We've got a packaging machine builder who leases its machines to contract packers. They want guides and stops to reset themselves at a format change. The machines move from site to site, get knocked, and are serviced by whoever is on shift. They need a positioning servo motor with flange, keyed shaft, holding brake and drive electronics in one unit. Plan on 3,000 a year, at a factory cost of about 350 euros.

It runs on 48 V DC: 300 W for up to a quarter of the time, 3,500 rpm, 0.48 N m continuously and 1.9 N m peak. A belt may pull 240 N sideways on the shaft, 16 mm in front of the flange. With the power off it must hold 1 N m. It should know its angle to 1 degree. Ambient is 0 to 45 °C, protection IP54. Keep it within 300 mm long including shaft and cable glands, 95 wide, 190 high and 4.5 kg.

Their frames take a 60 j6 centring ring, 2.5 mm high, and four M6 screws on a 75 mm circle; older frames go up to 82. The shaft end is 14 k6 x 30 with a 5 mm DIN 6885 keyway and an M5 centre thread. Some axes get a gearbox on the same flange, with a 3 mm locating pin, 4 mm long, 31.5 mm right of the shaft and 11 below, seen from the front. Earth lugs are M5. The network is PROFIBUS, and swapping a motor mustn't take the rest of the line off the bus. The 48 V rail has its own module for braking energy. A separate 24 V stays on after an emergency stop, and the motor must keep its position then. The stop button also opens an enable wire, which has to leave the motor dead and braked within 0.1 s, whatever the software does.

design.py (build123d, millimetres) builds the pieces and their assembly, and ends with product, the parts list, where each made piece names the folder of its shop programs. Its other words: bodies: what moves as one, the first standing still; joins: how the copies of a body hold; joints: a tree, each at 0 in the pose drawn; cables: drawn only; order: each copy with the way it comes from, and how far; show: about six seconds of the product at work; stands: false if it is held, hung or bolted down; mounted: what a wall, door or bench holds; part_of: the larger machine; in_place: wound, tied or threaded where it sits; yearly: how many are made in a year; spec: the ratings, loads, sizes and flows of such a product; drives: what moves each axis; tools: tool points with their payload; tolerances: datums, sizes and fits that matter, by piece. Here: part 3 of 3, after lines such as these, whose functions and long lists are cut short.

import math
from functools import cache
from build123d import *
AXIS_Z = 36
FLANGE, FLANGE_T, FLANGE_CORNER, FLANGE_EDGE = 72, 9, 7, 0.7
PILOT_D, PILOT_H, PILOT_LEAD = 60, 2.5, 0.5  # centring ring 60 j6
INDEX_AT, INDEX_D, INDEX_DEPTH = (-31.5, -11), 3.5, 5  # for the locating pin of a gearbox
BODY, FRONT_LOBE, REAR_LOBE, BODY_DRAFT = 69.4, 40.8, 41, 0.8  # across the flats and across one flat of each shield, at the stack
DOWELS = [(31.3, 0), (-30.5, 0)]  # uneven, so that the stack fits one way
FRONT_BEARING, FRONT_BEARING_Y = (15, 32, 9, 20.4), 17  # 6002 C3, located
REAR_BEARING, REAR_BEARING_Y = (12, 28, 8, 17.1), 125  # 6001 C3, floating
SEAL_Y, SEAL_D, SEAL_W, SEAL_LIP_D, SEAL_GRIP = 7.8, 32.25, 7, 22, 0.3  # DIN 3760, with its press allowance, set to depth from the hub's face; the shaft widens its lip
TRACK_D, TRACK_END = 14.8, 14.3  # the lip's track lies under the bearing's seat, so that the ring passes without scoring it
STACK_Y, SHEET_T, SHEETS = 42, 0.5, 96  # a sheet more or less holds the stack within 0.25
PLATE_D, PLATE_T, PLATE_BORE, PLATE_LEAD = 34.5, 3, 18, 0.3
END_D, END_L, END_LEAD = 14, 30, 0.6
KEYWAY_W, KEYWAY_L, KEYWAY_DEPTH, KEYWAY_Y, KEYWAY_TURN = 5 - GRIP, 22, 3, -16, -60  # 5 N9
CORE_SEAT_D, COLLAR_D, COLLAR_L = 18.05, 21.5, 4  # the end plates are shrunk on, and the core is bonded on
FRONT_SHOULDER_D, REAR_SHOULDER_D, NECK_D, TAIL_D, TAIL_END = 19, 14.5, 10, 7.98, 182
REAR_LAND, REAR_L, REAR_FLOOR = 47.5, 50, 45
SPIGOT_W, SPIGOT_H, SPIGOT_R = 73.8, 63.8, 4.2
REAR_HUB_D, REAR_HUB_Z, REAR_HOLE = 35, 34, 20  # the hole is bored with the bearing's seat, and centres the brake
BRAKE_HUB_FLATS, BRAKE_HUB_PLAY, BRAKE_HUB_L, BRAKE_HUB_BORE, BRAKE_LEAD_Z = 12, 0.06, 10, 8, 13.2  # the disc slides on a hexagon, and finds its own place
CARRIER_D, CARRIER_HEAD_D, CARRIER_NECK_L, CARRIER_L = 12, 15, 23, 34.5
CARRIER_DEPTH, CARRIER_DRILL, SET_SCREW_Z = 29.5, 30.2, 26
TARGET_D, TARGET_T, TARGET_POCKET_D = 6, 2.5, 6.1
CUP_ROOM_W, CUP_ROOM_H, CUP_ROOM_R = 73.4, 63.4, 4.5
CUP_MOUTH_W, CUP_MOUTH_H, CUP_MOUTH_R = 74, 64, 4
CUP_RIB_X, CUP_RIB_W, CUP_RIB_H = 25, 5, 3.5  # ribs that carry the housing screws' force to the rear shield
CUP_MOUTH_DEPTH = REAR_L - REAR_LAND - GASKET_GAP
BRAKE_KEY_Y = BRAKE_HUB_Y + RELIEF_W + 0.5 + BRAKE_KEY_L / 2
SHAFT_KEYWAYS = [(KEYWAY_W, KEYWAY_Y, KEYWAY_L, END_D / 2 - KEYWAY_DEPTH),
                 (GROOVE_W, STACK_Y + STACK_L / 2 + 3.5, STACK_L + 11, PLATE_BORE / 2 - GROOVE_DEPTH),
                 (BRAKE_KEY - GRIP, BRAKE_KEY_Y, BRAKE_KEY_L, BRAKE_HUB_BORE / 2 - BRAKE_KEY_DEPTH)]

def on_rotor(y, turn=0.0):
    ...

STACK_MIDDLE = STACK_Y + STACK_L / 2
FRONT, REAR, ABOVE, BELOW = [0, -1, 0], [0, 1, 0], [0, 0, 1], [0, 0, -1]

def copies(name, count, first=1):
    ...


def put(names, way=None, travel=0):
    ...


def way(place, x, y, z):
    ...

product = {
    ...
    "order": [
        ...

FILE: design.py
        put("Brake key-1", way(on_rotor(0), 0, 1, 0), 5), put(["Brake body-1", "Brake armature-1", "Brake disc-1", "Brake hub-1"], REAR, 50), put(copies("Brake screw", 3), REAR, 50),
        put("@encoder hub", REAR, 35), put("Hub set screw-1", way(on_rotor(0), 0, 1, 0), 8), put(copies("Encoder standoff", 3), REAR, 20), put(copies("Encoder dowel", 2), REAR, 10),
        put("@encoder board", REAR, 10), put(copies("Board screw", 3), REAR, 12), put("Encoder plug-1", REAR, 10), {"put": ["Cable tie-1"], "in_place": "tied"},
        # The three plugs are drawn up through the window while the housing is still 30 short of its seat, so that no lead lies in the joint.
        put("Motor gasket-1", REAR, 70), put("Encoder housing-1", REAR, 70), *[put(f"@housing screw {k}", REAR, 95) for k in range(1, 5)],
        put("@drive housing", ABOVE, 10), put(copies("Foot screw", 4), ABOVE, 45),
        put("Thermal pad-1", ABOVE, 35), put("@power board", ABOVE, 35), put(copies("Board standoff", 4), ABOVE, 35), put(["Phase plug-1", "Brake plug-1"], ABOVE, 30),
        put("@control board", ABOVE, 30), put(copies("Board screw", 4, 4), ABOVE, 25), put("Encoder plug-2", ABOVE, 15),
        put("Cover gasket-1", ABOVE, 5), put("@cover", ABOVE, 20),
        put("Keyway guard-1", way(on_rotor(0), 0, 1, 0), 8),
    ],
    "show": [{"move": {"shaft": 720}, "seconds": 2}, {"move": {"shaft": 630}, "seconds": 1}, {"move": {"shaft": 900}, "seconds": 1}, {"move": {"shaft": 0}, "seconds": 2}],
    "tolerances": {
        "Front shield": {"general": "ISO 2768-mK", "datums": [[0, FLANGE / 2 - 3, 0], [PILOT_D / 2, 0, -1]],
                         "features": [{"at": [PILOT_D / 2, 0, -1], "size": [-0.007, 0.012]},
                                      {"at": [FRONT_BEARING[1] / 2, 0, FRONT_BEARING_Y + 4], "size": "H7", "position": 0.03, "ra": 0.8},
                                      {"at": [*INDEX_AT, INDEX_DEPTH / 2], "size": [0, 0.12], "position": 0.2},  # for the gearbox's pin
                                      *[{"at": [x, y, STACK_Y - 3], "size": "H7", "position": 0.04} for x, y in DOWELS]]},
        "Rear shield": {"general": "ISO 2768-mK", "datums": [[0, BODY / 2 - 1.5, 0], [REAR_BEARING[1] / 2, 0, REAR_HUB_Z + 4]],
                        "features": [{"at": [REAR_BEARING[1] / 2, 0, REAR_HUB_Z + 4], "size": "H7", "ra": 0.8},
                                     {"at": [REAR_HOLE / 2, 0, REAR_L - 2], "size": "H7", "position": 0.03},
                                     *[{"at": [SPIGOT_W / 2 + side, 0, z], "place": 0.05} for side, z in ((1.5, REAR_LAND), (-1.5, REAR_L))],  # they set the gasket's squeeze
                                     *[{"at": [x, y, 3], "size": "H7", "position": 0.04} for x, y in DOWELS]]},
        "Encoder housing": {"general": "ISO 2768-mK", "datums": [[CUP_MOUTH_W / 2 + 1.5, 0, 0]], "features": [{"at": [CUP_RIB_X, CUP_MOUTH_DEPTH, CUP_ROOM_H / 2 - 1.5], "place": 0.05}]},
        "Rotor end plate": {"general": "ISO 2768-mK", "datums": [[PLATE_D / 2 - 3, 0, 0]], "features": [{"at": [PLATE_BORE / 2, 0, PLATE_T / 2], "size": "H7"}]},
        "Shaft": {"general": "ISO 2768-mK", "datums": [[FRONT_BEARING[0] / 2, 0, FRONT_BEARING_Y + 4], [REAR_BEARING[0] / 2, 0, REAR_BEARING_Y + 4]],
                  "features": [{"at": [END_D / 2, 0, KEYWAY_Y], "size": [0, 0.012], "position": 0.02, "ra": 0.8},  # k6
                               *[{"at": [bearing[0] / 2, 0, y + 4], "size": [-0.004, 0.004], "ra": 0.4}  # k5
                                 for bearing, y in ((FRONT_BEARING, FRONT_BEARING_Y), (REAR_BEARING, REAR_BEARING_Y))],
                               {"at": [TRACK_D / 2, 0, SEAL_Y], "size": "h8", "position": 0.03, "ra": 0.4},
                               {"at": [CORE_SEAT_D / 2, 0, STACK_MIDDLE], "size": "js6", "position": 0.02, "ra": 0.8},
                               {"at": [TAIL_D / 2, 0, BRAKE_KEY_Y], "size": "js7", "position": 0.02, "ra": 0.8},
                               *[{"at": [0, floor + 0.5, middle - length / 2], "size": [-0.01, over]}  # the keyways' widths, N9
                                 for (_, middle, length, floor), over in zip(SHAFT_KEYWAYS[::2], (0.02, 0.016))]]},
        "Encoder hub": {"general": "ISO 2768-mK", "datums": [[BRAKE_HUB_BORE / 2, 0, CARRIER_DEPTH / 2]],
                        "features": [{"at": [BRAKE_HUB_BORE / 2, 0, CARRIER_DEPTH / 2], "size": "H7"}, {"at": [TARGET_POCKET_D / 2, 0, CARRIER_L - 1], "size": "H11", "position": 0.06}]},
    },
    "stands": False, "mounted": ["Front shield-1"], "part_of": "packaging machine's format adjustment",
    "spec": {"grams": 4000, "volts": 48, "watts": 300, "ip": 54, "rpm": 3500, "ambient": 45, "celsius": [0, 45], "mates": [["Front shield-1", "PCD 75"]],
             "loads": [{"on": "Shaft-1", "newtons": 240, "way": BELOW, "at": [0, KEYWAY_Y, AXIS_Z]}, {"joint": "shaft", "newton_metres": 1.9}]},
}
